**Background**
A toy maker wants a foldable dual-camera quadcopter for ages 12 and up. Beginners will fly it indoors and in calm, dry weather, carry it in a bag and crash it often. One camera films ahead and the other watches the ground, so that the aircraft holds its position without satellites. It sells at a low price, so cost weighs in every choice.

The maker moulds, stamps, turns, heads and prints in its own works, has a toolroom and a board assembly line, and buys motors, cells, radio modules, springs, rubber and packaging from regular suppliers.

**Goals**
- Folded by hand, with its propellers on, it fits a case 210 x 100 x 65 mm inside.
- Six minutes of flight from a charge.
- Flying mass of 100 g at most, so that a collision stays mild.
- The film camera is set by hand anywhere from 30° above level to straight down, and stays there.
- Both cameras work at once. Control reaches 100 m, and video reaches a phone at 30 m.
- It looks like a large three-lens camera drone with obstacle sensors. Only the two cameras need to work.
- The battery comes out without tools and cannot go in upside down. A small screwdriver is enough to replace a blade or an arm.

**Constraints**
- 200,000 a year.
- One 3.7 V lithium cell, 18 W drawn in flight, charged outside the aircraft from 5 V through micro USB.
- It pairs with the maker's 2.4 GHz handset.
- Loads: 0.45 N of thrust from each rotor at full throttle, 5 N upward on one foot in a hard landing, 15 N from a hand on an arm, at its rotor, and 20 N from a hand or a knock on the film camera.
- Toy safety to EN 71 and EN 62115.

---

**What the brief fixes**

Six minutes at 18 W takes 1.8 Wh. A 500 mAh cell holds 0.5 x 3.7 = 1.85 Wh, which leaves almost no reserve. The cell is therefore a 550 mAh one with 2.04 Wh, and the rotors must still be efficient. The worst structural loads come from hands and landings, not from flight.

**1. Large, slow rotors, geared 5:1**

The propellers are 106 mm across. Ideal hover power varies as one over diameter, so 55 mm propellers driven directly would need nearly twice the power. At 130 mm the folded length would grow from 189 to 213 mm, which is too long for the case.

Hover takes about 2.4 mN m at 7,100 rpm. A 7 x 16 mm coreless motor gives 0.63 mN m continuously, so it cannot drive this propeller directly. With 9 and 45 teeth it gives 0.63 x 5 x 0.9 = 2.8 mN m, and 4.2 mN m at 1.8 A. The nose is heavy and the front pair carries about 54 % of the weight, so a front rotor needs about 2.6 mN m. That is only about 8 % under the continuous rating, with gear loss and balance both estimated, so the motor's heating in its carrier has to be tested.

**2. One moulding holds motor and rotor shaft**

At module 0.25 the gear centres are 6.75 mm apart, and a few hundredths matter. One ABS carrier therefore holds the motor and both bronze bushes. The arm has no part in the gears' spacing. The pinion is nylon and the gear acetal. A hook on the pod cover, 0.2 mm under the motor, keeps it in mesh on a hard landing.

**3. Arms on two levels**

The arms are 72 and 73 mm long, but the hinges on each side are only 60 mm apart. On one level the folded arms would cross. Arms short enough to lie end to end would be 30 mm at most, and 106 mm propellers would then hit the hull. So the rear arms sit 24.5 mm higher. The front arms fold back first, then the rear arms fold forward above them. The price is rear legs 33 mm long.

**4. Hinges that click**

- Each arm ends in a ring on a post. The hinge screw pulls the top shell's spigot onto the post, so tightening it leaves the ring 0.15 mm of end play. A clamped friction hinge would depend on how hard the screw was turned.
- An acetal bow inside the ring presses two pins into V notches. These lie 2° past the stops, so the arm is pulled home. I estimate 55 mN m to leave a stop. The rotor's reaction is about 4 mN m.
- A hand's 15 N puts 15 x 65 = 975 N mm on the front arm's neck, next to the ring. The side walls there are 1.7 mm thick, against 1.05 mm elsewhere. Sideways, the section modulus is about 57 mm³, giving about 17 MPa. Up or down, the neck is open below and has only about 28 mm³, giving about 35 MPa. ABS yields near 40 MPa, which leaves too little margin for repeated crashes, so the neck must be made deeper or closed below.
- The ring is only 0.75 mm thick behind its notches and is slotted for the leads. It needs testing.

**5. A hull seam that follows the hinges**

The seam runs at 21.5 mm above the ground past the front hinges and steps up to 41.1 mm at the tail. All four rings therefore drop in from above, and the top shell closes over them. Four hinge screws hold arms and shells together. A level seam would leave one pair of hinges needing its own cover.

**6. Blades that give way**

Each blade swings 90° either way on a post between two hub halves, and spin pulls it straight. Blades are polypropylene, with edges 0.7 mm thick. One screw opens the hub.

**7. A nose that survives a hand**

- The camera barrel turns on two trunnions of an ABS fork. A 6 x 1 mm O-ring, squeezed 15 %, gives an estimated 10 mN m of friction. Even 10 g placed 16 mm off the axis needs only 1.6 mN m.
- A plain fork arm taking 20 N sideways would see 20 x 19.6 / 7.7 = 51 MPa, more than ABS bears. Shoulders on the trunnions therefore bring in the second arm, and two ribs tie the roots together.
- The real camera sits in the upper window. Two blind recesses complete the three-lens look, and hollow domes and lugs stand for sensors.

**8. Battery, boards and leads**

- The cell and its charger board share a welded case that slides in from the tail under the main board. Two runners below it pass through a notch in the window's sill. Upside down, they make the case too tall to enter.
- The blade connector has two 7 A ways for each pole, 14 A against 8 A at most.
- Control and Wi-Fi have separate radios and aerials. A USB hub on the video board keeps both cameras running.
- Blades pass at 2 x 7,100 / 60 = 237 Hz in hover and 307 Hz at 9,200 rpm. Six screws hold the main board, four of them round the inertial sensor, to keep its own vibration higher.
- Motor leads run inside each arm, round the hinge post and into a slack loop.
- The controller limits each motor to 1.8 A and stops all four on a stall.

**Making**

- At 200,000 a year all plastic pieces made here are injection moulded, with walls mostly 0.95 to 1.05 mm and draft on most faces along the pull. The lower shell needs one slide for the battery window, and the top shell two for its vents. The barrel is split at its tilt axis so that its bores need none.
- Rotor shafts are cold headed, knurled and ground.
- Boards are etched and reflowed. Barometer foam is die-cut.
- Motors, bushes, cell, camera modules, connectors, switch, O-ring and 38 tapping screws are bought.

**Assembly and service**

1. Press the pinion on the motor, then bushes and motor into the carrier. Insert the shaft and press on its gear.
2. Put each drive in its arm, screw on the cover and spring the bow into the ring.
3. Set the camera in its face and the face in the lower barrel half. Close the barrel round the fork with its O-ring and lead, then add collar and caps.
4. Fit belly camera and video board to the belly cover, and screw it to the lower shell.
5. Drop in lamp, arms and nose. Plug the nose camera's lead and the link lead into the video board, which the main board will cover. Fit the main board with its button, and plug in the other leads.
6. Close the top shell with the hinge screws.
7. Press on the propellers, with a pin through each pod cover backing the shaft. Slide in the battery.

For a blade, undo one hub screw. For an arm, take out the battery and four hinge screws, lift the top shell, unplug the motor and lift the arm off its post.

**Check against the brief**

- Folded size: met, about 190 x 90 x 57 mm with blades laid lengthwise, for a case of 210 x 100 x 65 mm. The body alone is 146 mm long.
- Mass: missed. The budget is 96.5 g, but the estimate with walls that fill reliably is 113 g. The mouldings must be drawn smaller, hull and nose first, to shed 113 - 100 = 13 g, plus the weight of the guards, at some cost to the large-drone look. Whether the boards, the battery and the two levels of arms allow so much is not yet shown.
- Six minutes: to be tested. With a tenth kept back, a 500 mAh cell would give only 5.6 minutes. The 550 mAh cell gives 0.55 x 3.7 x 0.9 / 18 = 0.102 h, or 6.1 minutes, for about 1.3 g and a battery case 5 mm longer, which adds 0.4 g. That is under 2 % to spare, so a timed hover must confirm it.
- 18 W: to be tested. Four motors at 1.1 A take at most 16.3 W, leaving at least 1.7 W for the electronics.
- Thrust: 4 x 0.45 = 1.8 N, 1.62 times the estimated weight. To be tested on a full cell.
- Camera tilt: met, 45° up to 90° down, where 30° up and 90° down are asked. Its holding friction is to be tested.
- Both cameras, position hold, pairing and radio ranges: to be tested. So is the video supply while the motors pull the cell down.
- Landing, hand and nose loads, and repeated crashes: to be tested once the arm necks are strengthened, with the hinge rings first.
- Battery removal and keying: met. A thumb frees the latch, and upside down the case is 13.9 mm tall at a 12.8 mm window. Charging outside through micro USB: met, with the 5 V socket in the battery case.
- Blade and arm replacement: met, with one hub screw or four hinge screws.
- Appearance: met as drawn, to be judged again once the hull and nose are smaller.
- EN 71 and EN 62115: missed with open rotors. They can cut fingers and hurt eyes, so each needs a guard round its blade tips, clipped on by hand and taken off for the case. Its grip on the pod's lug, its gap to the blades and its weight have to be worked out. All else in the two standards is to be tested.
- Cost: not costed. The 38 screws are the obvious burden. Parts and tools must be priced before release.
- Other weak spots: gear contact falls quickly if the centres spread, and the folded arms leave little slack in the motor leads. Centres must be measured on moulded carriers, and the leads tested by repeated folding.

**Next steps**

The model that follows has neither the guards, the stronger arm necks nor the smaller mouldings yet. All three steps hold up its release, because guards and cell decide what the mouldings may weigh.

1. Weigh trial guards and test them on running rotors.
2. Time a hover on sample cells, with a trial aircraft stripped to 100 g.
3. Give each moulding a weight limit and redraw it to that, with the arm necks strengthened.

design.py (build123d, millimetres) builds the pieces and their assembly, and ends with product, the parts list, where each made piece names the folder of its shop programs. Its other words: bodies: what moves as one, the first standing still; joins: how the copies of a body hold; joints: a tree, each at 0 in the pose drawn; stops: copies that meet at the end of a range; couples: gears, screws, belts and cables; cables: drawn only; order: each copy with the way it comes from, and how far; show: about six seconds of the product at work; limbs: a latch, tab or flap that bends as part of its piece; yearly: how many are made in a year; spec: the ratings, loads, sizes and flows of such a product; drives: what moves each axis; balances: it walks, flies, swims or balances; tolerances: datums, sizes and fits that matter, by piece. Part 1 of 3:

FILE: design.py
"""Folding toy quadcopter with a tilting nose camera and a belly camera. The nose points to -y, its left side to +x."""
import math
from functools import cache

from build123d import *


SIDES = (1, -1)
WALL, SMALL_WALL = 1.05, 0.95
DRAFT, RIB_DRAFT, HOLE_DRAFT = 1.0, 0.6, 3
GAP = 0.1  # between mouldings that meet at a seam
FAR = 80  # reach of a cutting tool

# Tapping screws 1.4 and 1.7
SCREW_D, SCREW_L, HUB_SCREW_L, PILOT_D, PILOT_DEPTH, CLEAR_D, BOSS_D, WELL_D = 1.4, 5, 4, 1.1, 4.7, 1.6, 3.2, 3.2
HINGE_SCREW_D, HINGE_SCREW_L, HINGE_PILOT_D, HINGE_CLEAR_D, HINGE_WELL_D = 1.7, 10, 1.35, 1.9, 3.8

# Hull. Rows: y, crown z, crease x and z, shoulder x and z, flank x
BELLY_Z, SEAM_Z, TAIL_SEAM_Z, NOSE_SEAM_Y, TAIL_SEAM_Y, TAIL_Y = 12.8, 21.5, 41.1, -51, 11, 40.6
SEAM_STEP_R = 3  # the seam's step is rounded, because a landing bends the hull most there
HULL_ROWS = [(-61, 53.9, 10.4, 53.2, 19.0, 45.8, 22.9), (-51, 55.0, 11.8, 54.2, 20.2, 47.0, 23.4), (-35, 55.6, 13.0, 54.6, 20.7, 47.8, 23.1),
             (-12, 55.0, 13.7, 54.0, 20.4, 48.0, 22.3), (12, 52.8, 13.0, 52.0, 19.7, 46.6, 21.0), (28, 50.0, 11.0, 49.4, 18.3, 44.0, 19.6),
             (42, 47.0, 8.4, 46.5, 15.4, 41.6, 16.8)]
HULL_SIDE = [(-70, 5), (43, 5), (40.0, 43.5, 5), (35, 49.7, 5), (15, 65), (-70, 65)]
NOSE_SEAM = [(40, -FAR), (40, NOSE_SEAM_Y), (17, NOSE_SEAM_Y), (10.6, -59.4)]
SHOULDER = [(21.3, 12), (29.2, 22.3, 5), (25, 35.6, 4), (15.5, TAIL_Y, 4)]
SHOULDER_LEVELS = [(40, -0.05), (43.1, 0.05), (44.4, 1.3)]  # z, inset
TUB_FLOOR = [(20.4, -50.4), (19, -35, 30), (17, -12, 30), (15.7, 12), (15.6, 22.3, 5), (15.4, 35, 4), (13.5, 39.4, 3)]
TUB_RIM = [(23.3, -50.8), (23.0, -35, 30), (22.2, -12, 30), (20.9, 12), (20.7, 22.3, 5), (19.8, 35, 4), (15.3, 40.1, 4)]
TUB_TOP = [(23.9, -51.2), (23.6, -35, 30), (22.8, -12, 30), *SHOULDER]
TUB_LEVELS = [(BELLY_Z, TUB_FLOOR, 0), (21, TUB_RIM, 0), (33, TUB_TOP, 0.15), (TAIL_SEAM_Z, TUB_TOP, 0)]  # z, plan, inset
# Blisters over the front hinges. Rows: z, outer x, front y, back y
BLISTER_TOP = [(18, 32.0, -48.2, -31), (23.5, 31.1, -46, -31), (26.5, 28.6, -42.6, -30.4), (28.6, 24.8, -39.6, -29.2), (30.2, 20, -37.5, -28)]
BLISTER_LOW = [(BELLY_Z, 31.3, -47.0, -31.6), (22, 31.7, -47.4, -31)]
DOME_AT = (14.8, -37.6)
DOME = [(0, 44), (6.2, 44), (5.8, 53.4), (5.3, 54.6), (4.3, 55.4), (3.7, 55.4), (3.5, 56.4), (3.0, 56.9), (2.2, 56.9), (1.9, 56.6), (1.2, 57.2), (0, 57.4)]
DOME_ROOM = [(0, 43), (5.2, 43), (4.8, 53.0), (2.4, 55.2), (0, 55.6)]
BROW_ROWS = [(-58, 13.4, 20.1, 53.9), (-41, 12.6, 19.6, 51.4)]  # swelling from lug to dome: y, inner x, outer x, top z
VENT_AT, VENT_D, PRY_NOTCH = (-3, 36.7), 4.6, (-2.5, 2, 1.1)  # y and z; from y, to y, height
SKID_X, SKID_T, SKID = 17.1, 2.0, [(17.6, 19), (18.3, 10.2, 2), (26, 10.2, 3), (30.2, 19)]
BUTTON_AT, BUTTON_D, BUTTON_TOP, BUTTON_TRAVEL = (0, -12.2), 9.8, 55.0, 0.25
BUTTON_FLANGE_Z, BUTTON_PLAY, BUTTON_SLIT = 52.5, 0.5, (1, 5.5)  # the play keeps the shell from pressing the switch
LAMP_HALF, LAMP_Z, LAMP_LAP, LAMP_T, CHIN_H = 7, 35, 1.2, 1.25, 5  # tail lamp and chins

# Nose collar. Rows: lean of the section, then as the hull's
COLLAR_ROWS = [(0, -50, 55.0, 11.8, 54.2, 20.2, 47.0, 23.5), (5, -60, 54.0, 10.5, 53.3, 19.3, 46.0, 23.1),
               (6, -62.9, 51.9, 10.2, 51.2, 18.9, 45.0, 22.5), (7, -65.2, 49.6, 10.0, 49.0, 18.7, 43.6, 22.2)]
COLLAR_HEM = [(-FAR, 0), (-45, 0), (-45, 12.4), (-58.5, 13.4, 3), (-62, 21), (-FAR, 21)]
COLLAR_LIP_X, COLLAR_LIP_Z = 20, 18.6  # the cheeks turn in towards the fork
LUG_ROWS = [(-50, 12.9, 20.6, 53.7), (-59.6, 13.7, 20.3, 53.4)]
LUG_YAW, LUG_EYE_AT, LUG_EYE, LUG_EYE_DEPTH = 18, (17, 49.2), (4.8, 6.6), 0.6
COLLAR_SCREW_AT, COLLAR_PILOT_DEPTH, LUG_POCKET, LUG_POCKET_END = (15.9, 46.6), 3.9, (4.4, 7.4, 2), 56.5

# Camera. Rows: y from the tilt axis, half width, top, bottom, corner radius
TILT_Y, TILT_Z, TILT_UP, TILT_DOWN, TILT_POSE = -73, 29.5, 45, 90, 5
BARREL_ROWS = [(-11.5, 15.4, 15.5, 17.0, 8.5), (-8, 16.2, 16.8, 17.8, 9), (-2, 16.5, 17.7, 17.9, 9.5), (4, 16.5, 17.2, 17.2, 9.5),
               (9, 16.0, 15.0, 15.0, 9), (13, 14.6, 11.4, 11.4, 7.5), (15, 12.8, 8.4, 8.4, 6)]
BARREL_SLANT = (-20, -12, 0, 18, 40, 55, 90)  # of the skin at each row
BARREL_FRONT, BARREL_LEAN = BARREL_ROWS[0][0], {1: 1.6, -1: 0.3}  # how far each half's sides lean in
FACE_ROWS = [(-9, 1.25), (-12, 1.3), (-14.6, 1.45), (-15.7, 2.1), (-16.2, 3.5)]  # y, inset from the barrel's mouth
FACE_Y, FACE_TAB_HALF, FACE_TAB_T, FACE_TAB_H = FACE_ROWS[-1][0], 4, 1.0, 0.6
LENS_Z, WINDOW, WINDOW_DEPTH, DUMMY_AT, DUMMY_D, DUMMY_DEPTH = 4.7, (13.5, 12.5, 4), 1.0, (6.4, -8.3), 8.6, 1.8
MODULE_W, MODULE_T, LENS_D, LENS_L = 8.5, 3.4, 6, 2  # bought camera
BARREL_SCREW_AT, BARREL_SCREW_Z = (7, 6.5), -1.1
TRUNNION_D, TRUNNION_X, STOP_TAB, STOP_FIN_X = 6, 11.7, (2.4, 3.6, 6.2), (12.3, 14.2)  # tab: width, thickness, reach
STOP_FIN_Y = {"down": (4.3, 5.9), "up": (-7.2, -3.9)}  # the fins that end the tilt
SHOULDER_D, SHOULDER_X = 7.4, (13.9, 15)  # inside the barrel on each trunnion, so that both arms share a push from the side
FORK_X, FORK_T, FORK_R, FORK_BACK, FORK_PLATE_T = 17.45, 2.2, 7, 21.3, 1.7
FORK_TAB_X, FORK_TAB_Z, FORK_GROOVE_HALF, FORK_GROOVE_H = (12.5, 18), -15.4, 13.5, 4  # tabs in the chins, top edge in a groove
FORK_GATE_X, FORK_GATE_ROOM = 8.6, (3.4, 0.6)  # the groove is relieved over the gate's vestige: width, depth
FORK_GUSSET, FORK_GUSSET_X = [(6.5, -8.4, 0.6), (20.5, -11), (20.5, 13.8), (11, 8.7), (6.5, 8.5, 0.6)], (17.3, 18.6)  # y, z
FORK_RIB_T, FORK_RIB_BACK = 1.2, 24  # a rib above the arms and one below take a knock from the side
FORK_RIB_EDGE = [(0, 18.5), (9, 18.5), (13, 16.5), (15.6, 13), (17.9, 7.6)]  # x, y, clear of the tilting barrel
FORK_PLATE = [(FORK_TAB_X[0], -10.5), (FORK_TAB_X[0], FORK_TAB_Z), (FORK_TAB_X[1], FORK_TAB_Z), (FORK_TAB_X[1], -11.4), (19.45, -11.4, 1), (19.45, 9, 3), (18.4, 17, 3), (11, 22.9, 3)]  # x, z
FORK_OPENING = [(-12.5, 0), (12.5, 0), (12.5, 17.5, 4), (-12.5, 17.5, 4)]
CAP_X, CAP_D, CAP_SKIRT_D, CAP_H, CAP_SKIRT_H, STUB_D, STUB_L = FORK_X + FORK_T + 0.05, 11.6, 14, 3.8, 1.2, 3, 2.4
RING_BORE, RING_CORD, RING_SEAT_D, RING_SEAT_X = 6, 1, 7.7, 16.3  # an O-ring 6x1, squeezed 15 % round the right trunnion, holds the tilt with 10 mN m
BARREL_END_X, CAMERA_LEAD_D = FORK_X - 0.2, 1.0

# Arms. An arm is drawn round its rotor's axis, runs to -x and folds towards +y; heights are those of the front pair
RISE = 24.5  # rear arms above the front ones
ARM_HALF, ARM_LOW, ARM_TOP, NECK_L, NECK_END, BEAM_END = 4.6, 9.8, 21.3, 10, 5.8, 6.5
NECK_WALL = 1.7  # side walls next to the ring, where a landing and a hand bend the arm most
RING_D, RING_H, RING_BORE_D, RING_WEB, RING_HUB_D, RING_HUB_H = 12.2, 6.6, 10, WALL, 6.1, 2.2
RING_LEDGE_D, RING_FLOAT = 9.2, 0.15  # the bore over the detent; end play under the top shell
# pivot x and y, heading when open, fold angle, length, offset from the pivot, underside of the ring, rise, and rows: from the pivot, bottom z, top z, radius
ARMS = {"front": dict(pivot=(24.3, -35.2), heading=-29, fold=114, length=71.7, offset=2.8, ring_z=14.7, rise=0,
                      rows=[(0, 14.7, ARM_TOP, 2.6), (NECK_L, 14.7, ARM_TOP, 3.2), (13, 14.7, ARM_TOP, 3.2), (26, ARM_LOW, ARM_TOP, 3.2)]),
        "rear": dict(pivot=(22.4, 24.4), heading=37, fold=-120, length=73.1, offset=3.6, ring_z=ARM_LOW, rise=RISE,
                     rows=[(0, ARM_LOW, 16.4, 1.2), (NECK_L, ARM_LOW, 16.4, 1.2), (16.5, ARM_LOW, 16.4, 1.2), (20.5, ARM_LOW, ARM_TOP, 2.2)])}
ARM_HOLES_X, ARM_HOLES_Y, ARM_HOLE_D = (-13.2, -18.1, -23), 2.1, 2
POST_D, POST_H, POST_SHOULDER_D, SPIGOT_H, HINGE_PLAY = 3.9, 5.2, 5.6, 0.5, 0.2
LEAD_IN_ANGLE, LEAD_OUT_ANGLE, LEAD_SLOT, NOTCH_ANGLE = -25, 153, 1.6, 244  # round the ring, from the arm
# Detent: a bow with a round pin at each end. The pins slide in radial forks on the seat, and click alike both ways into V notches in the ring
PIN_D, PIN_Z, PIN_LEAD_IN, GUIDE_H, GUIDE_PLAY, BOW_H, BOW_T, BOW_R = 1.8, 0.1, 0.6, 1.7, 0.1, 2.2, 1.1, 4.55
CLIMB, PRELOAD, NOTCH_DEPTH, NOTCH_FLANK, OVERTRAVEL = 0.28, 0.16, 0.35, 32, 2  # the notches lie past the stops, so that the pins rest on a flank and pull the arm home
REAR_WELL_D = 10.2
BUTTRESS_AT, BUTTRESS, BUTTRESS_TOP = (22, -27.6), (7, 3.4), 17.5  # backs the edge that stops a folded front arm, and ties it to the ring's seat

# Pods. Profiles: radius, z
POD_R, LID_Z, LID_HOLE_D, OIL_HOLE_D, OIL_HOLE_X = 10, 23.2, 4.9, 1.4, -5.5
POD = [(0, ARM_LOW), (POD_R, ARM_LOW), (9.85, 20.1), (9.6, 20.8), (9.35, 20.8), (9.3, 22.7), (8.7, LID_Z + 0.2), (7.9, LID_Z + 0.2), (7.6, LID_Z), (0, LID_Z)]
POD_ROOM = [(0, 9), (8.95, 9), (8.8, 19.4), (8.25, 19.9), (8.2, LID_Z - WALL), (0, LID_Z - WALL)]
EAR_AT, EAR_D, EAR_TOP, EAR_FOOT_D, EAR_FOOT_TOP, COVER_SCREW_X = (-9.3, 6.2), 3.9, 17, 4.4, 12.4, -39
GUARD_LUG, GUARD_TOP, GUARD_HOLE_X = [(8, -5), (11.4, -3.6, 1.5), (12.7, 0, 3), (11.4, 3.6, 1.5), (8, 5)], 14.6, 10.8
GUARD_RIB_ANGLE, GUARD_RIB_R, GUARD_RIB_TOP = 28, 10.9, 18.8
COVER_Z, COVER_START, COVER_LIP_H = ARM_LOW - WALL, 13, 1.6
FOOT, FOOT_X, FOOT_CORE_DEPTH = {"front": (4.6, 6, 1.8), "rear": (4.8, 6.6, 0.9)}, 4, 20  # length, width, corner radius
CUP_Z, CUP_BORE_D, CHUTE_HALF, CHUTE_X = 5.8, 7.2, 1.1, (-12.8, -14.9)  # sleeve round the motor's end
HOOK_W, HOOK_T, HOOK_REACH, HOOK_PLAY, LEG_RIBS_X, LEG_RIBS_Y, LEG_WALL = 3, 1.3, 1.6, 0.2, (1.7, 6.3), 3.2, 1.15  # hook under the motor; ribs over the rear leg
ANVIL_HOLE_D, PAD_D, PAD_GAP = 1.6, 3.4, 0.2  # a 1.5 pin backs the shaft while its propeller is pressed on, and the pad does so in the user's hands

# Rotor drive, greased at assembly
MODULE, PINION_TEETH, GEAR_TEETH, SHIFT, BACKLASH = 0.25, 9, 45, 0.45, 0.02  # backlash off each gear's teeth
PINION_ADDENDUM, GEAR_ADDENDUM = 0.9, 1.05  # contact ratio 1.36; 1.30 with the shaft's play taken up, and 1.12 with the centres 0.05 further apart
MOTOR_X = -MODULE * (PINION_TEETH + GEAR_TEETH) / 2
MOTOR_D, MOTOR_L, MOTOR_SHAFT_D, MOTOR_SHAFT_L, MOTOR_TOP = 7, 16, 0.8, 2, 19.9  # size 716
PINION_Z, PINION_H, GEAR_Z, GEAR_FACE, GEAR_HUB_D, GEAR_HUB_H, GEAR_HOLES, GEAR_HOLE_D, GEAR_HOLE_R = 20.1, 1.8, 19.5, 1.5, 3.2, 2.3, 6, 2, 3.1
CARRIER_Z, CARRIER_R, CARRIER_T, CARRIER_TOP, TOWER_D, KEY_W = ARM_LOW + COVER_LIP_H, 8.8, 1.1, 18.9, 5.3, 1.2
SLEEVE_D, SLEEVE_TOP, SLEEVE_OPEN_X = 9, 16, -7.7  # closed all round up to its top, so that it centres the motor; above that it clears the arm's wall
BUSH_D, BUSH_L, BUSH_FLANGE_D, BUSH_FLANGE_T, BUSH_LEAD_IN = 3, 2, 4, 0.5, (0.15, 0.3)
BUSH_BORE, JOURNAL_D, SEAT_D = 1.5, 1.47, 1.3
SHAFT_Z, SHAFT_TOP, SHAFT_HEAD_D, SHAFT_HEAD_T = CARRIER_Z - BUSH_FLANGE_T - 0.05, 25.7, 2.6, 0.6
PRESS, SEAT_PRESS, SPRUNG_PRESS = 0.04, 0.05, 0.08  # interference: of plugs and bushes; of the motor; of slit seats
PINION_PRESS, SHAFT_PRESS = 0.05, 0.02  # on the motor's smooth shaft; on the rotor shaft, whose knurl adds 0.15

# Propeller. Blade rows: radius, leading edge y and z, trailing edge y and z, thickness
HUB_L, HUB_W, HUB_Z, HUB_PLATE_T, HUB_CAP_Z, HUB_TOP, STEM_D, HUB_WELL_Z = 19.4, 6.2, 26.4, 1.2, 29.8, 32.7, 4.2, 30.8
STEM_NOSE_D, STEM_NOSE_H = 2.6, 0.6  # the stem seats on the gear inside the gate's vestige
BLADE_PIVOT, BLADE_POST_D, BLADE_POST_TOP, BLADE_Z, ROOT_T, ROOT_R, TONGUE_END = 6.4, 2.4, 30.8, 28.7, 2.0, 2.9, 16.5
HUB_POCKETS, HUB_POCKET_Y, HUB_POCKET_W, HUB_POCKET_DEPTH = [(2.4, 5.4), (6.2, 8.4)], 1.25, 1.6, 0.7
BLADE_ROWS = [(10, 2.4, 0.2, -2.4, -0.6, 1.1), (13, 5.0, 1.0, -4.6, -1.8, 1.1), (16, 6.1, 1.3, -6.3, -2.6, 1.1), (19.5, 6.2, 1.3, -7.0, -2.9, 1.05), (53, 3.9, -0.15, -3.7, -1.75, 0.85)]
TIP_R = 1.2
ROOT_BACK = 2.5  # the root's heel is set back, so that the gate's vestige swings clear of the hub
CAMBER, EDGE_T = 0.035, 0.7
# arm, side, sense seen from above (1: anticlockwise), heading of the propeller
ROTORS = {"front left": ("front", 1, -1, 43.5), "front right": ("front", -1, 1, 91), "rear left": ("rear", 1, 1, -53.5), "rear right": ("rear", -1, -1, -48.5)}

BLADE_SWING, STOP_BLOCK_W = 90, 4
STOW_ANGLE = {"front": 5, "rear": 0}  # of a propeller to its folded arm

# Boards and belly
BOARD_T, MAIN_Z, VIDEO_Z = 0.8, 30, 16.6
MAIN_BOARD = [(18, -46, 2), (18, 10.4, 2), (7, 12.6, 2), (7, 34, 2)]
MAIN_SCREWS = [(side * x, y) for x, y in ((15.2, -43), (15.2, -13.5), (16.1, 8)) for side in SIDES]  # the inertial sensor lies between the rear four
MOTOR_SOCKETS = {name: (side * 13.5, {"front": -34.5, "rear": -22}[arm]) for name, (arm, side, _, _) in ROTORS.items()}
LINK_SOCKET, BARO_AT, AERIAL_AT = (0, -42), (-12, -1.5), (0, 28.5)
FOAM_D, FOAM_T, FOAM_HOLE_D = 9.6, 2, 3.5  # the ring alone carries adhesive, so the barometer's port breathes through the cap
VIDEO_BOARD, VIDEO_SCREWS = [(12, -45.7, 1), (12, -14.7, 1)], [(-9.4, -43.1), (9.4, -17.3)]
VIDEO_SOCKETS = {"link": (-1.6, -42.4), "nose": (7.2, -42.4), "belly": (-7.2, -36.6)}
PH_SOCKET, PH_PLUG_TOP, SH_SOCKET, SH_PLUG_TOP = (5.9, 4.5, 6), 8, (6, 2.9, 4.25), 6.3  # JST PH 2-way and SH 4-way, upright
SWITCH_W, SWITCH_H, PLUNGER_D, PLUNGER_TOP = 6, 3.5, 3.5, 13  # tact switch 6x6x13
HATCH = [(12.5, -46.3, 1), (12.5, -14.1, 1)]
HATCH_NOTCH = (-14.2, -11, -36, -28, 1)  # lets the belly camera's lead in beside the video board: from x, to x, from y, to y, radius
BELLY_PLAN, BELLY_LOW, BELLY_SLOPE, BELLY_SCREWS, BELLY_SCREW_Z = [(16, -50.3, 3), (15.4, -8.6, 3)], 10.6, 1.6, [(0, -48), (0, -11.9)], 11.8
BELLY_LENS_AT, BELLY_RING_D, BELLY_RIBS_X, BELLY_RIBS_Y, BELLY_RIB_H = (0, -29), 11, (-9, -6, -3, 3, 6, 9), [(-45, -36.5), (-21.5, -13)], 0.5

# Battery
PACK_HALF, PACK_FRONT, PACK_BACK, PACK_LOW, PACK_SEAM, PACK_TOP, PACK_PLAY, PACK_TRAVEL = 13.9, -9.5, 56.5, 16, 22.7, 28.5, 0.2, 52
WELD_RIDGE = 0.5, 0.3  # width and height of the ridge on the tray's rim, which melts into the lid
CELL, CELL_Y, CELL_PLAY = (25, 47.5, 8), 31.25, 0.5  # size 802545, with its protection board folded on the front end
RAIL_X, FLANK_RIBS_X, FLANK_RIBS_Y = 9, 16, (-5, MAIN_SCREWS[-1][1])
RUNNER_H, RUNNER_END, RUNNER_NOSE = 1.4, 42, 4  # two runners under the pack go between the rails, and keep it out if it is upside down
ROOF_RAIL_X, ROOF_RAIL_Y, ROOF_RAIL_T, ROOF_RAMP = 10.5, (24, 37.6), 0.9, (5, 1.5)
LATCH_HALF, LATCH_ROOT, LATCH_END, LATCH_T, LATCH_PAD, LATCH_ANGLE = 6, 22, 46.5, (2.1, 1.1), 3, 5  # thickness at root and tip
BARB_Y, BARB_H, BARB_RAMP, HEEL_L, HEEL_H = 38.65, 1.3, 3.4, 2.2, 0.2  # 3.4 N on the grip free the barb; its heel takes up the window's play
CHARGER_BOARD, CHARGER_Z, CHARGER_PINS = [(7, -8.2, 1), (7, -4, 0.6), (12.6, -4, 1), (12.6, 6.3, 1)], 22, [(-10.2, -1.4), (0, 4.1)]
USB, USB_AT = (7.5, 5.6, 2.6), (10.6, 1.2)  # micro USB B socket: width, depth, height
# Blade battery connector, 2.5 mm pitch, two ways to each pole
CONTACTS_X, CONTACT_T, CONTACT_H, CONTACT_TIP_Y, TAIL_W, TAIL_HOLE_D = [2.5 * (k - 1.5) for k in range(4)], 0.6, 2.4, -5, 0.6, 1.1
HEADER_W, HEADER_Y, HEADER_LOW, HEADER_TAILS_Y = 12, (-18, PACK_FRONT - 0.4), 23, -16.8
RECEPTACLE_W, RECEPTACLE_Y, RECEPTACLE_H, RECEPTACLE_TAILS_Y, SLOT, SLOT_MOUTH = 12, (PACK_FRONT + 0.1, -3.3), 4.6, -4.4, (0.9, 3.6), 0.5
LEAD_D, VIDEO_AERIAL_AT, WIFI_MODULE_H, CHARGE_LAMP_AT = 0.6, (-5.3, -18.1), 2.4, (0, -1.9)
CELL_PADS = {"plus": (-8.6, 4.1), "minus": (-5.4, 4.1), "thermistor": (3.6, 4.8)}


# Sketch and solid helpers

def outline(points, inset=0.0):
    """A closed wire through corners (x, y[, radius]), anticlockwise, moved inward by inset."""
    corners = []
    for before, here, after in zip(points[-1:] + points[:-1], points, points[1:] + points[:1]):
        at = Vector(*here[:2])
        into, out = (at - Vector(*before[:2])).normalized(), (Vector(*after[:2]) - at).normalized()
        turn = math.atan2(into.cross(out).Z, into.dot(out))
        mitre = Vector(-into.Y - out.Y, into.X + out.X) / (1 + into.dot(out))
        at += mitre * inset
        radius = max(here[2] - math.copysign(1, turn) * inset, 0.2) if len(here) > 2 and here[2] else 0
        reach, bulge = radius * math.tan(abs(turn) / 2), math.copysign(radius / math.cos(turn / 2) - radius, turn)
        corners.append((at - into * reach, at + mitre.normalized() * bulge, at + out * reach, radius))
    edges = []
    for (start, middle, end, radius), following in zip(corners, corners[1:] + corners[:1]):
        if radius:
            edges.append(Edge.make_three_point_arc(start, middle, end))
        edges.append(Edge.make_line(end, following[0]))
    return Wire(edges)


def both_sides(half):
    """The corners on the +x side and their mirror images."""
    return half + [(-corner[0], *corner[1:]) for corner in half[::-1] if corner[0]]


def on_side(side, points):
    return points if side > 0 else [(-corner[0], *corner[1:]) for corner in points[::-1]]


def rect(x0, x1, y0, y1, radius=0):
    (x0, x1), (y0, y1) = sorted((x0, x1)), sorted((y0, y1))
    return [(x0, y0, radius), (x1, y0, radius), (x1, y1, radius), (x0, y1, radius)]


def around(at, length, width, radius=0):
    return rect(at[0] - length / 2, at[0] + length / 2, at[1] - width / 2, at[1] + width / 2, radius)


def polar(radius, angle, at=(0, 0)):
    return at[0] + radius * math.cos(math.radians(angle)), at[1] + radius * math.sin(math.radians(angle))


def slope(angle):
    return math.tan(math.radians(angle))


def across_x(x):
    """Sketch plane with y and z as its axes."""
    return Plane((x, 0, 0), x_dir=(0, 1, 0), z_dir=(1, 0, 0))


def across_y(y, lean=0, about_z=0):
    """Sketch plane with x and z as its axes, facing the nose; lean tips its top forward."""
    return Plane(Pos(0, y, about_z) * Rot(90 + lean, 0, 0) * Pos(0, -about_z, 0))


def prism(points, start, end, draft=0.0, plane=Plane.XY, inset=0.0):
    """The outline drawn from start to end along the plane's normal, narrowing by draft."""
    first = plane.offset(start) * outline(points, inset)
    if not draft:
        return Solid.extrude(Face(first), plane.z_dir * (end - start))
    return Solid.make_loft([first, plane.offset(end) * outline(points, inset + abs(end - start) * slope(draft))], ruled=True)


def post(d, start, end, at=(0, 0), draft=0.0, plane=Plane.XY):
    """A round post or hole, d across at start, narrowing by draft towards end."""
    base = Plane(plane.from_local_coords((*at, start)), x_dir=plane.x_dir, z_dir=plane.z_dir * math.copysign(1, end - start))
    length = abs(end - start)
    return Solid.make_cone(d / 2, d / 2 - length * slope(draft), length, base) if draft else Solid.make_cylinder(d / 2, length, base)


def turned(profile, at=(0, 0), plane=Plane.XY):
    """The profile (radius, height) revolved about the plane's normal."""
    return plane.location * Pos(*at) * Solid.revolve(Face(Plane.XZ * outline(profile)), 360, Axis.Z)


def pilot(start, way, at, plane=Plane.XY, d=PILOT_D, depth=PILOT_DEPTH, draft=0.0):
    """Cored hole for a tapping screw, with its lead-in."""
    profile = [(0, -0.1), (d / 2 + 0.25, -0.1), (d / 2, 0.3), (d / 2 - depth * slope(draft), depth), (0, depth)]
    return turned([(r, start + way * h) for r, h in profile], at, plane)


ALONG_X, ALONG_Y = across_x(0), Plane.XZ  # heights on ALONG_Y count towards the nose


# Hinges

def ring_z(arm):
    return ARMS[arm]["ring_z"] + ARMS[arm]["rise"]


def pivot(arm, side):
    return side * ARMS[arm]["pivot"][0], ARMS[arm]["pivot"][1]


def heading(arm, side):
    return 90 + side * (ARMS[arm]["heading"] - 90)


def fold(arm, side):
    return side * ARMS[arm]["fold"]


def hand(arm, side):
    """1 for an arm that folds anticlockwise, -1 for its mirror image."""
    return 1 if fold(arm, side) > 0 else -1


def detent_heading(arm, side):
    """Of the line through the pins; the bow lies under the motor's leads while the arm is open."""
    return heading(arm, side) + fold(arm, side) / 2 + hand(arm, side) * NOTCH_ANGLE + 90 * (1 - hand(arm, side))


def hinge_screw_z(arm):
    return ring_z(arm) - {"front": 0.7, "rear": 1.2}[arm]


def hinge_slot(arm, side):
    """The room that ring and neck sweep in the lower shell; its two ends are the stops."""
    swing, offset, seat, reach = abs(ARMS[arm]["fold"]), ARMS[arm]["offset"], ring_z(arm), 13
    folded = [Vector(s, ARM_HALF - offset).rotate(Axis.Z, swing) for s in (reach, 0)]
    corners = [(0, -NECK_END), (NECK_L, -offset - ARM_HALF), (reach, -offset - ARM_HALF), polar(reach + 3, 20), polar(reach + 3, 80), *[(p.X, p.Y) for p in folded]]
    if hand(arm, side) < 0:
        corners = [(x, -y) for x, y in corners[::-1]]
    place = Pos(*pivot(arm, side)) * Rot(0, 0, heading(arm, side))
    return [place * prism(corners, seat, seat + RING_H + 1, -DRAFT, inset=-0.02), post(RING_D + 2 * HINGE_PLAY, seat, seat + RING_H + 1, pivot(arm, side), -DRAFT)]


def detent_guide(low):
    """The spigot that centres a ring, with the two forks that guide the detent's pins."""
    half, d, top = (PIN_D + GUIDE_PLAY) / 2, RING_BORE_D - HINGE_PLAY, low + GUIDE_H
    slot = both_sides([(half, low - 1), (half + 0.03, top - 0.3), (half + 0.2, top), (half + 0.2, top + 1)])
    shelves = [prism(rect(-d, d, side * (half + WALL), side * d), low + SPIGOT_H, top + 1, -DRAFT) for side in SIDES]
    return post(d, low, top, draft=DRAFT) - shelves - [prism(slot, end * (POST_D / 2 + 0.3), end * d, plane=ALONG_X) for end in SIDES]


def detent_top():
    return GUIDE_H + BOW_H


def lead_level():
    """Of the motor's leads in a ring, over the detent."""
    return detent_top() + 0.7


def seated_pin_r():
    return (RING_BORE_D - PIN_D) / 2 + CLIMB


def notch():
    """A V notch on the +x side of a ring's bore, whose flanks touch a pin that stands short of its middle."""
    flank, bottom = math.radians(NOTCH_FLANK + OVERTRAVEL), RING_BORE_D / 2 + NOTCH_DEPTH
    reach = seated_pin_r() * math.cos(math.radians(NOTCH_FLANK)) + PIN_D / 2
    (x0, y0), (x1, y1) = ((x, (reach - x * math.cos(flank)) / math.sin(flank)) for x in (bottom - 1, bottom))
    return [(x0, -y0), (x1, -y1), (x1, y1), (x0, y0)]


HINGES = [(arm, side) for arm, side, _, _ in ROTORS.values()]


# Skins. Each gives the outside, or with an inset the room inside

def hull_section(plane, crown, crease_x, crease_z, shoulder_x, shoulder_z, flank, inset, soft=4):
    half = [(flank - 1.3, 9), (flank, 19.5, 15), (flank - 0.6, 35, 40), (shoulder_x, shoulder_z, soft), (crease_x, crease_z, soft), (0, crown + 0.2, 40)]
    return plane * outline(both_sides(half), inset)


def blister(side, rows, inset, roof):
    sections = []
    for k, (z, x, front, back) in enumerate(rows):
        radius, sink = 0.42 * (back - front), inset * (k / (len(rows) - 1) if roof else k - 1)
        corners = [(13, front - 4), (x + 0.5, front, radius), (x - 0.5, back, radius), (13, back + 0.7 * (x - 13))]
        sections.append(Pos(0, 0, z - sink) * outline(on_side(side, corners), inset))
    return Solid.make_loft(sections)


def lug(side, rows, yaw=0):
    """A round-topped swelling along the hull's shoulder; yaw turns its last section outward."""
    sections = []
    for (y, inner, outer, top), turn in zip(rows, (0, yaw)):
        corners = on_side(side, [(inner - 0.6, 41), (outer + 0.4, 41), (outer, top, 3.1), (inner, top, 3.1)])
        middle = side * (inner + outer) / 2
        stretch = [(middle + (c[0] - middle) / math.cos(math.radians(turn)), *c[1:]) for c in corners]
        sections.append(Pos(middle, y, 0) * Rot(0, 0, side * turn) * Pos(-middle, 0, 0) * (ALONG_Y * outline(stretch)))
    return Solid.make_loft(sections, ruled=True)


@cache
def top_skin(inset=0.0):
    with BuildPart() as skin:
        add(Solid.make_loft([hull_section(across_y(y), *row, inset) for y, *row in HULL_ROWS]))
        add(prism(HULL_SIDE, -FAR, FAR, plane=ALONG_X, inset=inset), mode=Mode.INTERSECT)
        plan = both_sides(SHOULDER)
        add(Solid.make_loft([Pos(0, 0, z - inset * (1, 0.5, 1)[k]) * outline(plan, edge + inset * (1, 1, 0.5)[k]) for k, (z, edge) in enumerate(SHOULDER_LEVELS)], ruled=True))
        for side in SIDES:
            add(blister(side, BLISTER_TOP, inset, roof=True))
            if inset in (0, WALL):
                add(turned(DOME_ROOM if inset else DOME, (side * DOME_AT[0], DOME_AT[1])))
            if not inset:
                add(lug(side, BROW_ROWS))
    return skin.part


def nose_seam(gap=0.0):
    """All that lies ahead of the top shell's front edge."""
    return prism(both_sides(NOSE_SEAM), 0, 70, DRAFT, inset=gap - SEAM_Z * slope(DRAFT))


def below_seam(gap=0.0):
    """All that lies under the stepped seam between the shells."""
    step = [(-FAR, 0), (FAR, 0), (FAR, TAIL_SEAM_Z), (TAIL_SEAM_Y + 0.5 + gap, TAIL_SEAM_Z), (TAIL_SEAM_Y + gap, SEAM_Z, SEAM_STEP_R), (-FAR, SEAM_Z)]
    return prism(step, -FAR, FAR, plane=ALONG_X)


@cache
def tub_skin(inset=0.0):
    with BuildPart() as skin:
        rises, thick = (inset, 0, 0, inset), (1, 1.15, 1.15, 1)  # sloping walls keep their thickness
        add(Solid.make_loft([Pos(0, 0, z + rise) * outline(both_sides(plan), edge + inset * k) for (z, plan, edge), rise, k in zip(TUB_LEVELS, rises, thick)], ruled=True))
        for side in SIDES:
            add(blister(side, BLISTER_LOW, inset, roof=False))
    return skin.part


def collar_plane(lean, y):
    return across_y(y, lean, 54)


@cache
def collar_skin(inset=0.0):
    sinks = (0, 0.25, 0.5, 0.55)  # the falling roof keeps its thickness
    return Solid.make_loft([Pos(0, 0, -inset * sinks[k]) * hull_section(collar_plane(lean, y), *row, inset, soft=5 + k) for k, (lean, y, *row) in enumerate(COLLAR_ROWS)])


def barrel_corners(row, half):
    """The two corners, on the +x side, of the upper (1) or lower (-1) half of a barrel section."""
    _, width, top, bottom, radius = row
    return [(width, 0), (width - BARREL_LEAN[half], top if half > 0 else -bottom, radius)]


@cache
def barrel_skin(half, inset=0.0):
    sections = []
    for k, row in enumerate(BARREL_ROWS):
        end = (k == len(BARREL_ROWS) - 1) - (k == 0)
        (width, _), corner = barrel_corners(row, half)
        thick, shift = (1.15 * inset, 0.2 * inset) if end < 0 else (1.05 * inset, inset * slope(BARREL_SLANT[k] / 2))
        corners = both_sides([(width, -half * 2 * thick), corner][::half])
        sections.append(across_y(row[0] - shift, end * half * RIB_DRAFT) * outline(corners, thick))
    return Solid.make_loft(sections)


def mouth():
    """Corners of the barrel's front edge."""
    lower, upper = barrel_corners(BARREL_ROWS[0], -1), barrel_corners(BARREL_ROWS[0], 1)
    return both_sides([lower[1], (*upper[0], 20), upper[1]])


def face_skin(inset=0.0):
    rows = [(y + inset * (1, 0, 0.3, 0.8, 1)[k], edge + inset * (1, 1, 0.95, 0.6, 0.2)[k]) for k, (y, edge) in enumerate(FACE_ROWS)]
    return Solid.make_loft([across_y(y) * outline(mouth(), edge) for y, edge in rows], ruled=True)


def arm_beam(arm, inset=0.0):
    length, rows, root = ARMS[arm]["length"], ARMS[arm]["rows"], NECK_END - ARMS[arm]["offset"]
    sections = []
    for s, low, top, radius in rows:
        if inset and not s:
            s = 6.5
        outer = min(root + (ARM_HALF - root) * s / NECK_L, ARM_HALF)
        lean, base = (top - low) * slope(DRAFT), low - 2 * inset
        more = NECK_WALL - WALL if inset and s < rows[-1][0] else 0
        corners = [(more - outer, base), (ARM_HALF - more, base), (ARM_HALF - more - lean, top, radius), (more + lean - outer, top, radius)]
        sections.append(across_x(s - length + 0.45 * inset * (s > NECK_L and arm == "rear")) * outline(corners, inset))
    return Solid.make_loft(sections, ruled=True) + Solid.extrude(Face(sections[-1]), (-BEAM_END - sections[-1].center().X, 0, 0))


def arm_underside(arm):
    """The arm's lower edge from the ring to past the pod, as (x, z)."""
    length = ARMS[arm]["length"]
    bends = [(s - length, low) for s, low, _, _ in ARMS[arm]["rows"][2:]] if arm == "front" else []
    return [(-length - 30, ARMS[arm]["ring_z"]), *bends, (40, ARM_LOW)]


def under_arm(arm, drop=0.0):
    """All that lies under the arm's lower edge."""
    edge = [(x, z - drop) for x, z in arm_underside(arm)]
    return prism([(edge[0][0], -50), (edge[-1][0], -50), *edge[::-1]], -40, 40, plane=ALONG_Y)


# Hull

def fork_plate_y():
    return TILT_Y + FORK_BACK - FORK_PLATE_T, TILT_Y + FORK_BACK


def pry_notch():
    return prism(rect(-25, 25, *PRY_NOTCH[:2]), SEAM_Z - 1, SEAM_Z + PRY_NOTCH[2])


def roof_rails():
    """They keep the battery down, and rise in a ramp towards its window."""
    (front, back), (run, rise), low = ROOF_RAIL_Y, ROOF_RAMP, PACK_TOP + PACK_PLAY
    ramp = prism([(back - run, low), (back - run, low - 1), (back + run, low - 1), (back + run, low + 2 * rise)], -FAR, FAR, plane=ALONG_X)
    return [prism(around((side * ROOF_RAIL_X, (front + back) / 2), ROOF_RAIL_T, back - front), low, 54, -RIB_DRAFT) - ramp for side in SIDES]


def make_top_shell():
    plate_front, plate_back = fork_plate_y()
    plate_top = TILT_Z + FORK_PLATE[-1][1]
    with BuildPart() as room:
        add([top_skin(WALL), below_seam(), nose_seam()])
        for arm, side in HINGES:
            x, y = at = pivot(arm, side)
            above = ring_z(arm) + RING_H + RING_FLOAT
            add(prism(around(at, WALL, RING_D - 1), above, above + 9, -RIB_DRAFT), mode=Mode.SUBTRACT)  # ribs catch the ring on a hard landing
            add(prism(rect(x, x + side * RING_D / 2, y - WALL / 2, y + WALL / 2), above, above + 9, -RIB_DRAFT), mode=Mode.SUBTRACT)
            add(post(POST_SHOULDER_D, above, above + 23, at, -RIB_DRAFT), mode=Mode.SUBTRACT)
        add(roof_rails(), mode=Mode.SUBTRACT)
        groove = rect(-FORK_GROOVE_HALF - 0.5, FORK_GROOVE_HALF + 0.5, plate_front - GAP, plate_back + GAP)  # takes the fork's top edge
        add(prism(rect(*[side * FORK_GROOVE_HALF for side in SIDES], plate_front - GAP - 1.3, plate_back + GAP + WALL), plate_top - FORK_GROOVE_H, 57, -DRAFT), mode=Mode.SUBTRACT)
        add(prism(groove, plate_top - FORK_GROOVE_H - 0.2, 57, RIB_DRAFT) & Pos(0, TILT_Y, TILT_Z + GAP) * prism(both_sides(FORK_PLATE), 0, -FAR, plane=ALONG_Y))
        add(prism(around((FORK_GATE_X, (plate_front + plate_back) / 2), FORK_GATE_ROOM[0], FORK_PLATE_T), plate_top - 1, plate_top + FORK_GATE_ROOM[1], RIB_DRAFT))
        add(post(BUTTON_D + 2.6, BUTTON_FLANGE_Z + BUTTON_PLAY, 57, BUTTON_AT), mode=Mode.SUBTRACT)  # keeps the button captive
    with BuildPart() as shell:
        add(top_skin())
        add(room.part, mode=Mode.SUBTRACT)
        for arm, side in HINGES:  # each screw draws a spigot onto the lower shell's post, so that the ring keeps its end play
            at, seat = pivot(arm, side), ring_z(arm) + POST_H
            add(post(POST_D - 0.1, seat, ring_z(arm) + RING_H + RING_FLOAT, at))
            add(pilot(seat, 1, at, d=HINGE_PILOT_D, depth=hinge_screw_z(arm) + HINGE_SCREW_L + 0.5 - seat), mode=Mode.SUBTRACT)
        add(post(BUTTON_D + 0.4, 50, 58, BUTTON_AT), mode=Mode.SUBTRACT)
        add(post(VENT_D, -30, 30, VENT_AT, plane=ALONG_X), mode=Mode.SUBTRACT)
        add(pry_notch(), mode=Mode.SUBTRACT)
    return shell.part


def battery_window(start):
    """Its sill is notched between the rails for the pack's runners."""
    half, sill, between, notch_z = PACK_HALF + PACK_PLAY, PACK_LOW - GAP, RAIL_X - WALL / 2 + 0.02, PACK_LOW - RUNNER_H - 0.3
    return prism(both_sides([(between, notch_z), (between, sill), (half, sill, 0.4), (half, PACK_TOP + PACK_PLAY, 0.4)]), -start, -FAR, -RIB_DRAFT, ALONG_Y)


def lamp_notch():
    return prism(rect(-LAMP_HALF, LAMP_HALF, TAIL_Y - 3, TAIL_Y + 3), LAMP_Z, TAIL_SEAM_Z + 1, -DRAFT)


def chins(low, high):
    """The blocks under the nose that take the fork's tabs."""
    corners = rect(FORK_TAB_X[0] - 1.1, FORK_TAB_X[1] + 1.1, fork_plate_y()[0] - 1.1, NOSE_SEAM_Y + 0.9)
    return [prism(on_side(side, corners), low, high, -DRAFT, inset=(BELLY_Z - low) * slope(DRAFT)) for side in SIDES]


def chin_pockets():
    plate_front, plate_back = fork_plate_y()
    corners = rect(FORK_TAB_X[0] - GAP, FORK_TAB_X[1] + GAP, plate_front - GAP, plate_back + GAP)
    return [prism(on_side(side, corners), TILT_Z + FORK_TAB_Z, SEAM_Z + 1, -RIB_DRAFT) for side in SIDES]


def nose_notch():
    """In the lower shell's front wall, for the fork's lower rib."""
    return prism(around((0, NOSE_SEAM_Y), 2 * FORK_RIB_EDGE[-1][0], 5), TILT_Z - FORK_R - FORK_RIB_T - 0.4, SEAM_Z + 1, -DRAFT)


def rear_well(side, more=0.0):
    x, y = pivot("rear", side)
    return post(REAR_WELL_D + 2 * more, hinge_screw_z("rear") + more, 5, (x + side * 0.2, y), -RIB_DRAFT)


def make_lower_shell():
    with BuildPart() as room:
        add(tub_skin(WALL))
        add(prism(rect(-FAR, FAR, -FAR, FAR), SEAM_Z - 5, FAR) - below_seam(GAP))
        for arm, side in HINGES:  # seats of the rings
            add(post(RING_D + 0.6, ring_z(arm), 10, pivot(arm, side), -RIB_DRAFT), mode=Mode.SUBTRACT)
        add([prism(around((side * BUTTRESS_AT[0], BUTTRESS_AT[1]), *BUTTRESS), BUTTRESS_TOP, 10, -RIB_DRAFT) for side in SIDES], mode=Mode.SUBTRACT)
        for at in MAIN_SCREWS:
            add(post(BOSS_D, MAIN_Z, 10, at, -RIB_DRAFT), mode=Mode.SUBTRACT)
        for at in BELLY_SCREWS:
            add(post(BOSS_D + 0.2, BELLY_Z + PILOT_DEPTH + WALL, 10, at, -RIB_DRAFT), mode=Mode.SUBTRACT)
        for side in SIDES:  # battery rails with their stops; ribs that locate the top shell
            x = side * RAIL_X
            add(prism(rect(x - WALL / 2, x + WALL / 2, PACK_FRONT - 1, FAR), PACK_LOW - GAP, 10), mode=Mode.SUBTRACT)
            add(prism(rect(x - 0.6, x + 0.6, PACK_FRONT - 3.5, PACK_FRONT - 0.02), PACK_LOW + 2.5, 10, -RIB_DRAFT), mode=Mode.SUBTRACT)
            for y, flank in zip(FLANK_RIBS_Y, (21.9, 21.2)):
                inner = side * FLANK_RIBS_X
                add(prism(rect(inner, side * (flank - WALL - 0.2), y - WALL / 2, y + WALL / 2), SEAM_Z + 2.5, 10, -RIB_DRAFT), mode=Mode.SUBTRACT)
                add(prism(rect(inner + side, side * 25, y - WALL / 2, y + WALL / 2), SEAM_Z - 0.2, 10, -RIB_DRAFT), mode=Mode.SUBTRACT)
    with BuildPart() as shell:
        add(tub_skin())
        add(room.part, mode=Mode.SUBTRACT)
        add(chins(BELLY_Z, BELLY_Z + CHIN_H))
        add(chin_pockets(), mode=Mode.SUBTRACT)
        for side in SIDES:
            add(prism(SKID, side * SKID_X - 3, side * SKID_X + 3, plane=ALONG_X) & (prism(around((side * SKID_X, 24), SKID_T, 20), 9, SEAM_Z, -DRAFT) - tub_skin(WALL / 2)))
            add(rear_well(side), mode=Mode.SUBTRACT)
        for arm, side in HINGES:
            at, low = pivot(arm, side), ring_z(arm)
            add(hinge_slot(arm, side), mode=Mode.SUBTRACT)
            add([Pos(*at) * Rot(0, 0, detent_heading(arm, side)) * detent_guide(low), post(POST_D, low, low + POST_H, at, RIB_DRAFT)])
            add(post(HINGE_CLEAR_D - 0.1, low - 3, low + POST_H + 1, at, -RIB_DRAFT), mode=Mode.SUBTRACT)
            if arm == "front":
                add(post(HINGE_WELL_D, 10, hinge_screw_z(arm), at), mode=Mode.SUBTRACT)
        add([pilot(MAIN_Z, -1, at, draft=RIB_DRAFT) for at in MAIN_SCREWS] + [pilot(BELLY_Z, 1, at, draft=RIB_DRAFT) for at in BELLY_SCREWS], mode=Mode.SUBTRACT)
        add([prism(both_sides(HATCH), 10, PACK_LOW), prism(rect(*HATCH_NOTCH), 10, PACK_LOW), battery_window(TAIL_Y - 3.5), lamp_notch(), nose_notch()], mode=Mode.SUBTRACT)
    return shell.part


def lug_pockets(more=0.0):
    return [prism(around((side * LUG_EYE_AT[0], LUG_EYE_AT[1] - 0.5), *LUG_POCKET), -NOSE_SEAM_Y - 1, LUG_POCKET_END + more, DRAFT, ALONG_Y, -more) for side in SIDES]


def make_nose_collar():
    back = -fork_plate_y()[0]
    bosses = [post(BOSS_D, back, 66, (side * COLLAR_SCREW_AT[0], COLLAR_SCREW_AT[1]), -DRAFT, ALONG_Y) for side in SIDES]
    with BuildPart() as room:
        add([collar_skin(SMALL_WALL), *lug_pockets(), prism(rect(-FAR, FAR, -FAR, 0), 0, 60) - nose_seam(GAP)])
        add(bosses, mode=Mode.SUBTRACT)
        add([prism(rect(side * COLLAR_LIP_X, side * 30, COLLAR_LIP_Z, 50), 0.1, -SMALL_WALL, HOLE_DRAFT, collar_plane(*COLLAR_ROWS[-1][:2])) for side in SIDES], mode=Mode.SUBTRACT)
    with BuildPart() as collar:
        add(collar_skin())
        for side in SIDES:
            eye, floor = (side * LUG_EYE_AT[0], LUG_EYE_AT[1]), -LUG_ROWS[1][0] - LUG_EYE_DEPTH - 0.8
            add(lug(side, LUG_ROWS, LUG_YAW) - prism(around(eye, *LUG_EYE, 2.2), floor, floor + 4, -DRAFT, ALONG_Y))
            add(post(2.8, floor - 0.1, floor + 0.7, (eye[0], eye[1] + 1.4), 40, ALONG_Y))  # dummy sensor
        add(room.part, mode=Mode.SUBTRACT)
        add(prism(COLLAR_HEM, -FAR, FAR, plane=ALONG_X), mode=Mode.SUBTRACT)
        for side in SIDES:
            add(pilot(back, 1, (side * COLLAR_SCREW_AT[0], COLLAR_SCREW_AT[1]), ALONG_Y, depth=COLLAR_PILOT_DEPTH), mode=Mode.SUBTRACT)
    return collar.part


def module_frame(plane, start, height, at):
    """Four low walls round a camera module."""
    return prism(around(at, MODULE_W + 2 * WALL + 0.1, MODULE_W + 2 * WALL + 0.1, 1), start, start + height, plane=plane) - prism(around(at, MODULE_W + 0.1, MODULE_W + 0.1), start - height, start + 2 * height, plane=plane)


def make_belly_cover():
    floor = BELLY_LOW + SMALL_WALL
    with BuildPart() as cover:
        plan = both_sides(BELLY_PLAN)
        add(Solid.make_loft([Pos(0, 0, BELLY_Z) * outline(plan), Pos(0, 0, BELLY_LOW) * outline(plan, BELLY_SLOPE)], ruled=True))
        add(Solid.make_loft([Pos(0, 0, BELLY_Z) * outline(plan, 1.35), Pos(0, 0, floor) * outline(plan, BELLY_SLOPE + 0.6)], ruled=True), mode=Mode.SUBTRACT)
        with BuildSketch(Plane.XY.offset(BELLY_LOW)):
            for front, back in BELLY_RIBS_Y:
                with Locations([(x, (front + back) / 2) for x in BELLY_RIBS_X]):
                    SlotOverall(back - front, 1.2, rotation=90)
            with Locations(BELLY_LENS_AT):
                Circle(BELLY_RING_D / 2)
        extrude(amount=-BELLY_RIB_H, taper=HOLE_DRAFT)
        add(module_frame(Plane.XY, floor, 2, BELLY_LENS_AT))
        add(post(LENS_D + 0.3, floor + 0.1, BELLY_LOW - 1, BELLY_LENS_AT, -DRAFT), mode=Mode.SUBTRACT)
        for at in VIDEO_SCREWS:
            add(post(BOSS_D, VIDEO_Z, floor - 0.1, at, -RIB_DRAFT))
            add(pilot(VIDEO_Z, -1, at), mode=Mode.SUBTRACT)
            add(prism(around((-at[0], at[1]), 2, WALL), VIDEO_Z, floor - 0.1, -RIB_DRAFT))  # rests under the other corners
        for at in BELLY_SCREWS:
            add(post(WELL_D + 1.4, BELLY_LOW, BELLY_Z, at, DRAFT))
            add([post(WELL_D - 0.2, BELLY_SCREW_Z, BELLY_LOW - 1, at, -DRAFT), post(CLEAR_D, BELLY_SCREW_Z, BELLY_Z + 1, at)], mode=Mode.SUBTRACT)
    return cover.part


def button_low():
    return MAIN_Z + BOARD_T + PLUNGER_TOP - 2.5


def button_slit():
    """It lets the stem spring onto the plunger."""
    return prism(around((0, 0), BUTTON_SLIT[0], BUTTON_D - 2), button_low() - 0.1, button_low() + BUTTON_SLIT[1], RIB_DRAFT)

def make_power_button():
    r, low, bore, stem = BUTTON_D / 2, button_low(), (PLUNGER_D - SPRUNG_PRESS) / 2, PLUNGER_D / 2 + WALL + 0.1
    with BuildPart() as button:
        with BuildSketch(Plane.XZ):
            Polygon((0, BUTTON_TOP - 1.6), (bore - 0.4, BUTTON_TOP - 1.6), (bore - 0.3, low + 2.5), (bore, low + 2.5), (bore, low + 0.3), (bore + 0.2, low), (stem - 0.1, low),
                    (stem + 0.1, BUTTON_FLANGE_Z - WALL), (r + 1, BUTTON_FLANGE_Z - WALL), (r + 1, BUTTON_FLANGE_Z), (r, BUTTON_FLANGE_Z),
                    (r, BUTTON_TOP - 0.2), (r - 0.3, BUTTON_TOP), (r - 1.4, BUTTON_TOP), (r - 1.8, BUTTON_TOP - 0.3), (0, BUTTON_TOP - 0.3), align=None)
        revolve(axis=Axis.Z)
        add(button_slit(), mode=Mode.SUBTRACT)
    return button.part


def make_tail_lamp():
    outer, inner, half = TAIL_Y + 0.05, TAIL_Y - WALL - 0.3, LAMP_HALF - GAP
    plan = [(half + LAMP_LAP, inner - LAMP_T), (half + LAMP_LAP, inner), (half, inner), (half, outer), (half + LAMP_LAP, outer), (half + LAMP_LAP, outer + LAMP_T)]
    with BuildPart() as lamp:
        add(prism(both_sides(plan), TAIL_SEAM_Z, LAMP_Z, RIB_DRAFT))
        add(prism(rect(1.4 - half, half - 1.4, inner - 2, outer - 0.3), TAIL_SEAM_Z + 1, LAMP_Z - 1, -RIB_DRAFT), mode=Mode.SUBTRACT)
    return lamp.part


# Camera, drawn round its tilt axis

def fork_side(back=FORK_BACK):
    """Side view of a fork arm, (y, z)."""
    high = FORK_R + back * slope(RIB_DRAFT)
    return [(-FORK_R, -FORK_R + 0.07, FORK_R - 0.1), (back, -high), (back, high), (-FORK_R, FORK_R - 0.07, FORK_R - 0.1)]


def lead_groove(side):
    """It cores a trunnion and takes the camera's lead along the fork's arm."""
    half = CAMERA_LEAD_D / 2 + 0.2
    return prism(rect(side * (TRUNNION_X - 0.3), side * (FORK_X + CAMERA_LEAD_D + 0.1), -half, half), half, -FORK_BACK - 1, -RIB_DRAFT, ALONG_Y)


def fork_ribs():
    """They tie the arms' roots together along their upper and lower edges, and fill the corners behind the barrel."""
    parting, corner = FORK_BACK - FORK_PLATE_T / 2, FORK_RIB_EDGE[-1][0]
    plan = both_sides([*FORK_RIB_EDGE, (corner, FORK_BACK), (corner - 2 * (FORK_RIB_BACK - FORK_BACK), FORK_RIB_BACK)])
    upper = [(y, FORK_R + FORK_RIB_T + (parting - abs(y - parting)) * slope(RIB_DRAFT)) for y in (FORK_RIB_BACK, parting, 0)]
    return prism(plan, -FAR, FAR) & prism([(y, -z) for y, z in upper[::-1]] + upper, -30, 30, plane=ALONG_X)


def make_camera_fork():
    ahead, behind, outer = (FORK_R + 1) * slope(RIB_DRAFT), FORK_BACK * slope(RIB_DRAFT), FORK_X + FORK_T
    plan = [(FORK_X + ahead, -FORK_R - 1), (outer - ahead, -FORK_R - 1), (outer, 0), (outer - behind, FORK_BACK), (FORK_X + behind, FORK_BACK), (FORK_X, 0)]
    tab_w, tab_t, tab_reach = STOP_TAB
    with BuildPart() as fork:
        add(prism(both_sides(FORK_PLATE), -FORK_BACK, FORK_PLATE_T - FORK_BACK, plane=ALONG_Y) - prism(FORK_OPENING, -30, 0, plane=ALONG_Y))
        add(fork_ribs())
        add([prism(rect(side * FORK_GUSSET_X[0], side * FORK_GUSSET_X[1], -20, 20), -6, -FORK_BACK, -RIB_DRAFT, ALONG_Y) & prism(FORK_GUSSET, -30, 30, plane=ALONG_X) for side in SIDES])
        add(prism(fork_side(FORK_RIB_BACK + 1), -FORK_X - behind, FORK_X + behind, plane=ALONG_X), mode=Mode.SUBTRACT)  # lets the core reach the trunnions
        for side in SIDES:
            add(prism(on_side(side, plan), -10, 10) & prism(fork_side(), -30, 30, plane=ALONG_X))
            trunnion = [(0, TRUNNION_X - 0.2), (TRUNNION_D / 2 - 0.3, TRUNNION_X), (TRUNNION_D / 2, TRUNNION_X + 0.3), (TRUNNION_D / 2, FORK_X + 0.5), (STUB_D / 2, FORK_X + 0.5),
                        (STUB_D / 2, outer + STUB_L - 0.3), (STUB_D / 2 - 0.3, outer + STUB_L), (0, outer + STUB_L)]
            add([turned([(r, side * x) for r, x in trunnion], plane=ALONG_X), post(SHOULDER_D, side * SHOULDER_X[0], side * SHOULDER_X[1], plane=ALONG_X)])
            add(prism(rect(side * (TRUNNION_X + 0.3), side * (TRUNNION_X + 0.3 + tab_w), -tab_t / 2, tab_t / 2), 0, tab_reach))
            add(lead_groove(side), mode=Mode.SUBTRACT)
            add(post(CLEAR_D, -30, 0, (side * COLLAR_SCREW_AT[0], COLLAR_SCREW_AT[1] - TILT_Z), plane=ALONG_Y), mode=Mode.SUBTRACT)
    return fork.part


def make_pivot_cap():
    r, skirt, bore = CAP_D / 2, CAP_SKIRT_D / 2, (STUB_D + GAP) / 2
    with BuildPart() as cap:
        with BuildSketch(Plane.XZ):
            Polygon((0, STUB_L + 0.1), (bore, STUB_L + 0.1), (bore, 0.3), (bore + 0.25, 0), (bore + WALL + 0.1, 0), (bore + WALL + 0.2, CAP_H - 1.1), (r - 1.1, CAP_H - 1.1), (r - 1, 0),
                    (skirt, 0), (skirt - 0.05, CAP_SKIRT_H - 0.3), (skirt - 0.4, CAP_SKIRT_H), (r, CAP_SKIRT_H), (r - 0.05, CAP_H - 0.4), (r - 0.45, CAP_H), (0, CAP_H), align=None)
        revolve(axis=Axis.Z)
    return cap.part


def face_edge_z(half):
    return barrel_corners(BARREL_ROWS[0], half)[1][1] - half * FACE_ROWS[0][1]


def trunnion_bore():
    """Through both sides of the barrel. The friction ring has its seat on the right; the left trunnion, which carries the lead, runs plain."""
    bore, end = TRUNNION_D / 2 + 0.1, BARREL_END_X + 0.5
    return turned([(0, -end), (RING_SEAT_D / 2, -end), (RING_SEAT_D / 2, -RING_SEAT_X), (bore, -RING_SEAT_X), (bore, end), (0, end)], plane=ALONG_X)


def barrel_screws():
    return [(side * BARREL_SCREW_AT[0], BARREL_SCREW_AT[1]) for side in SIDES]
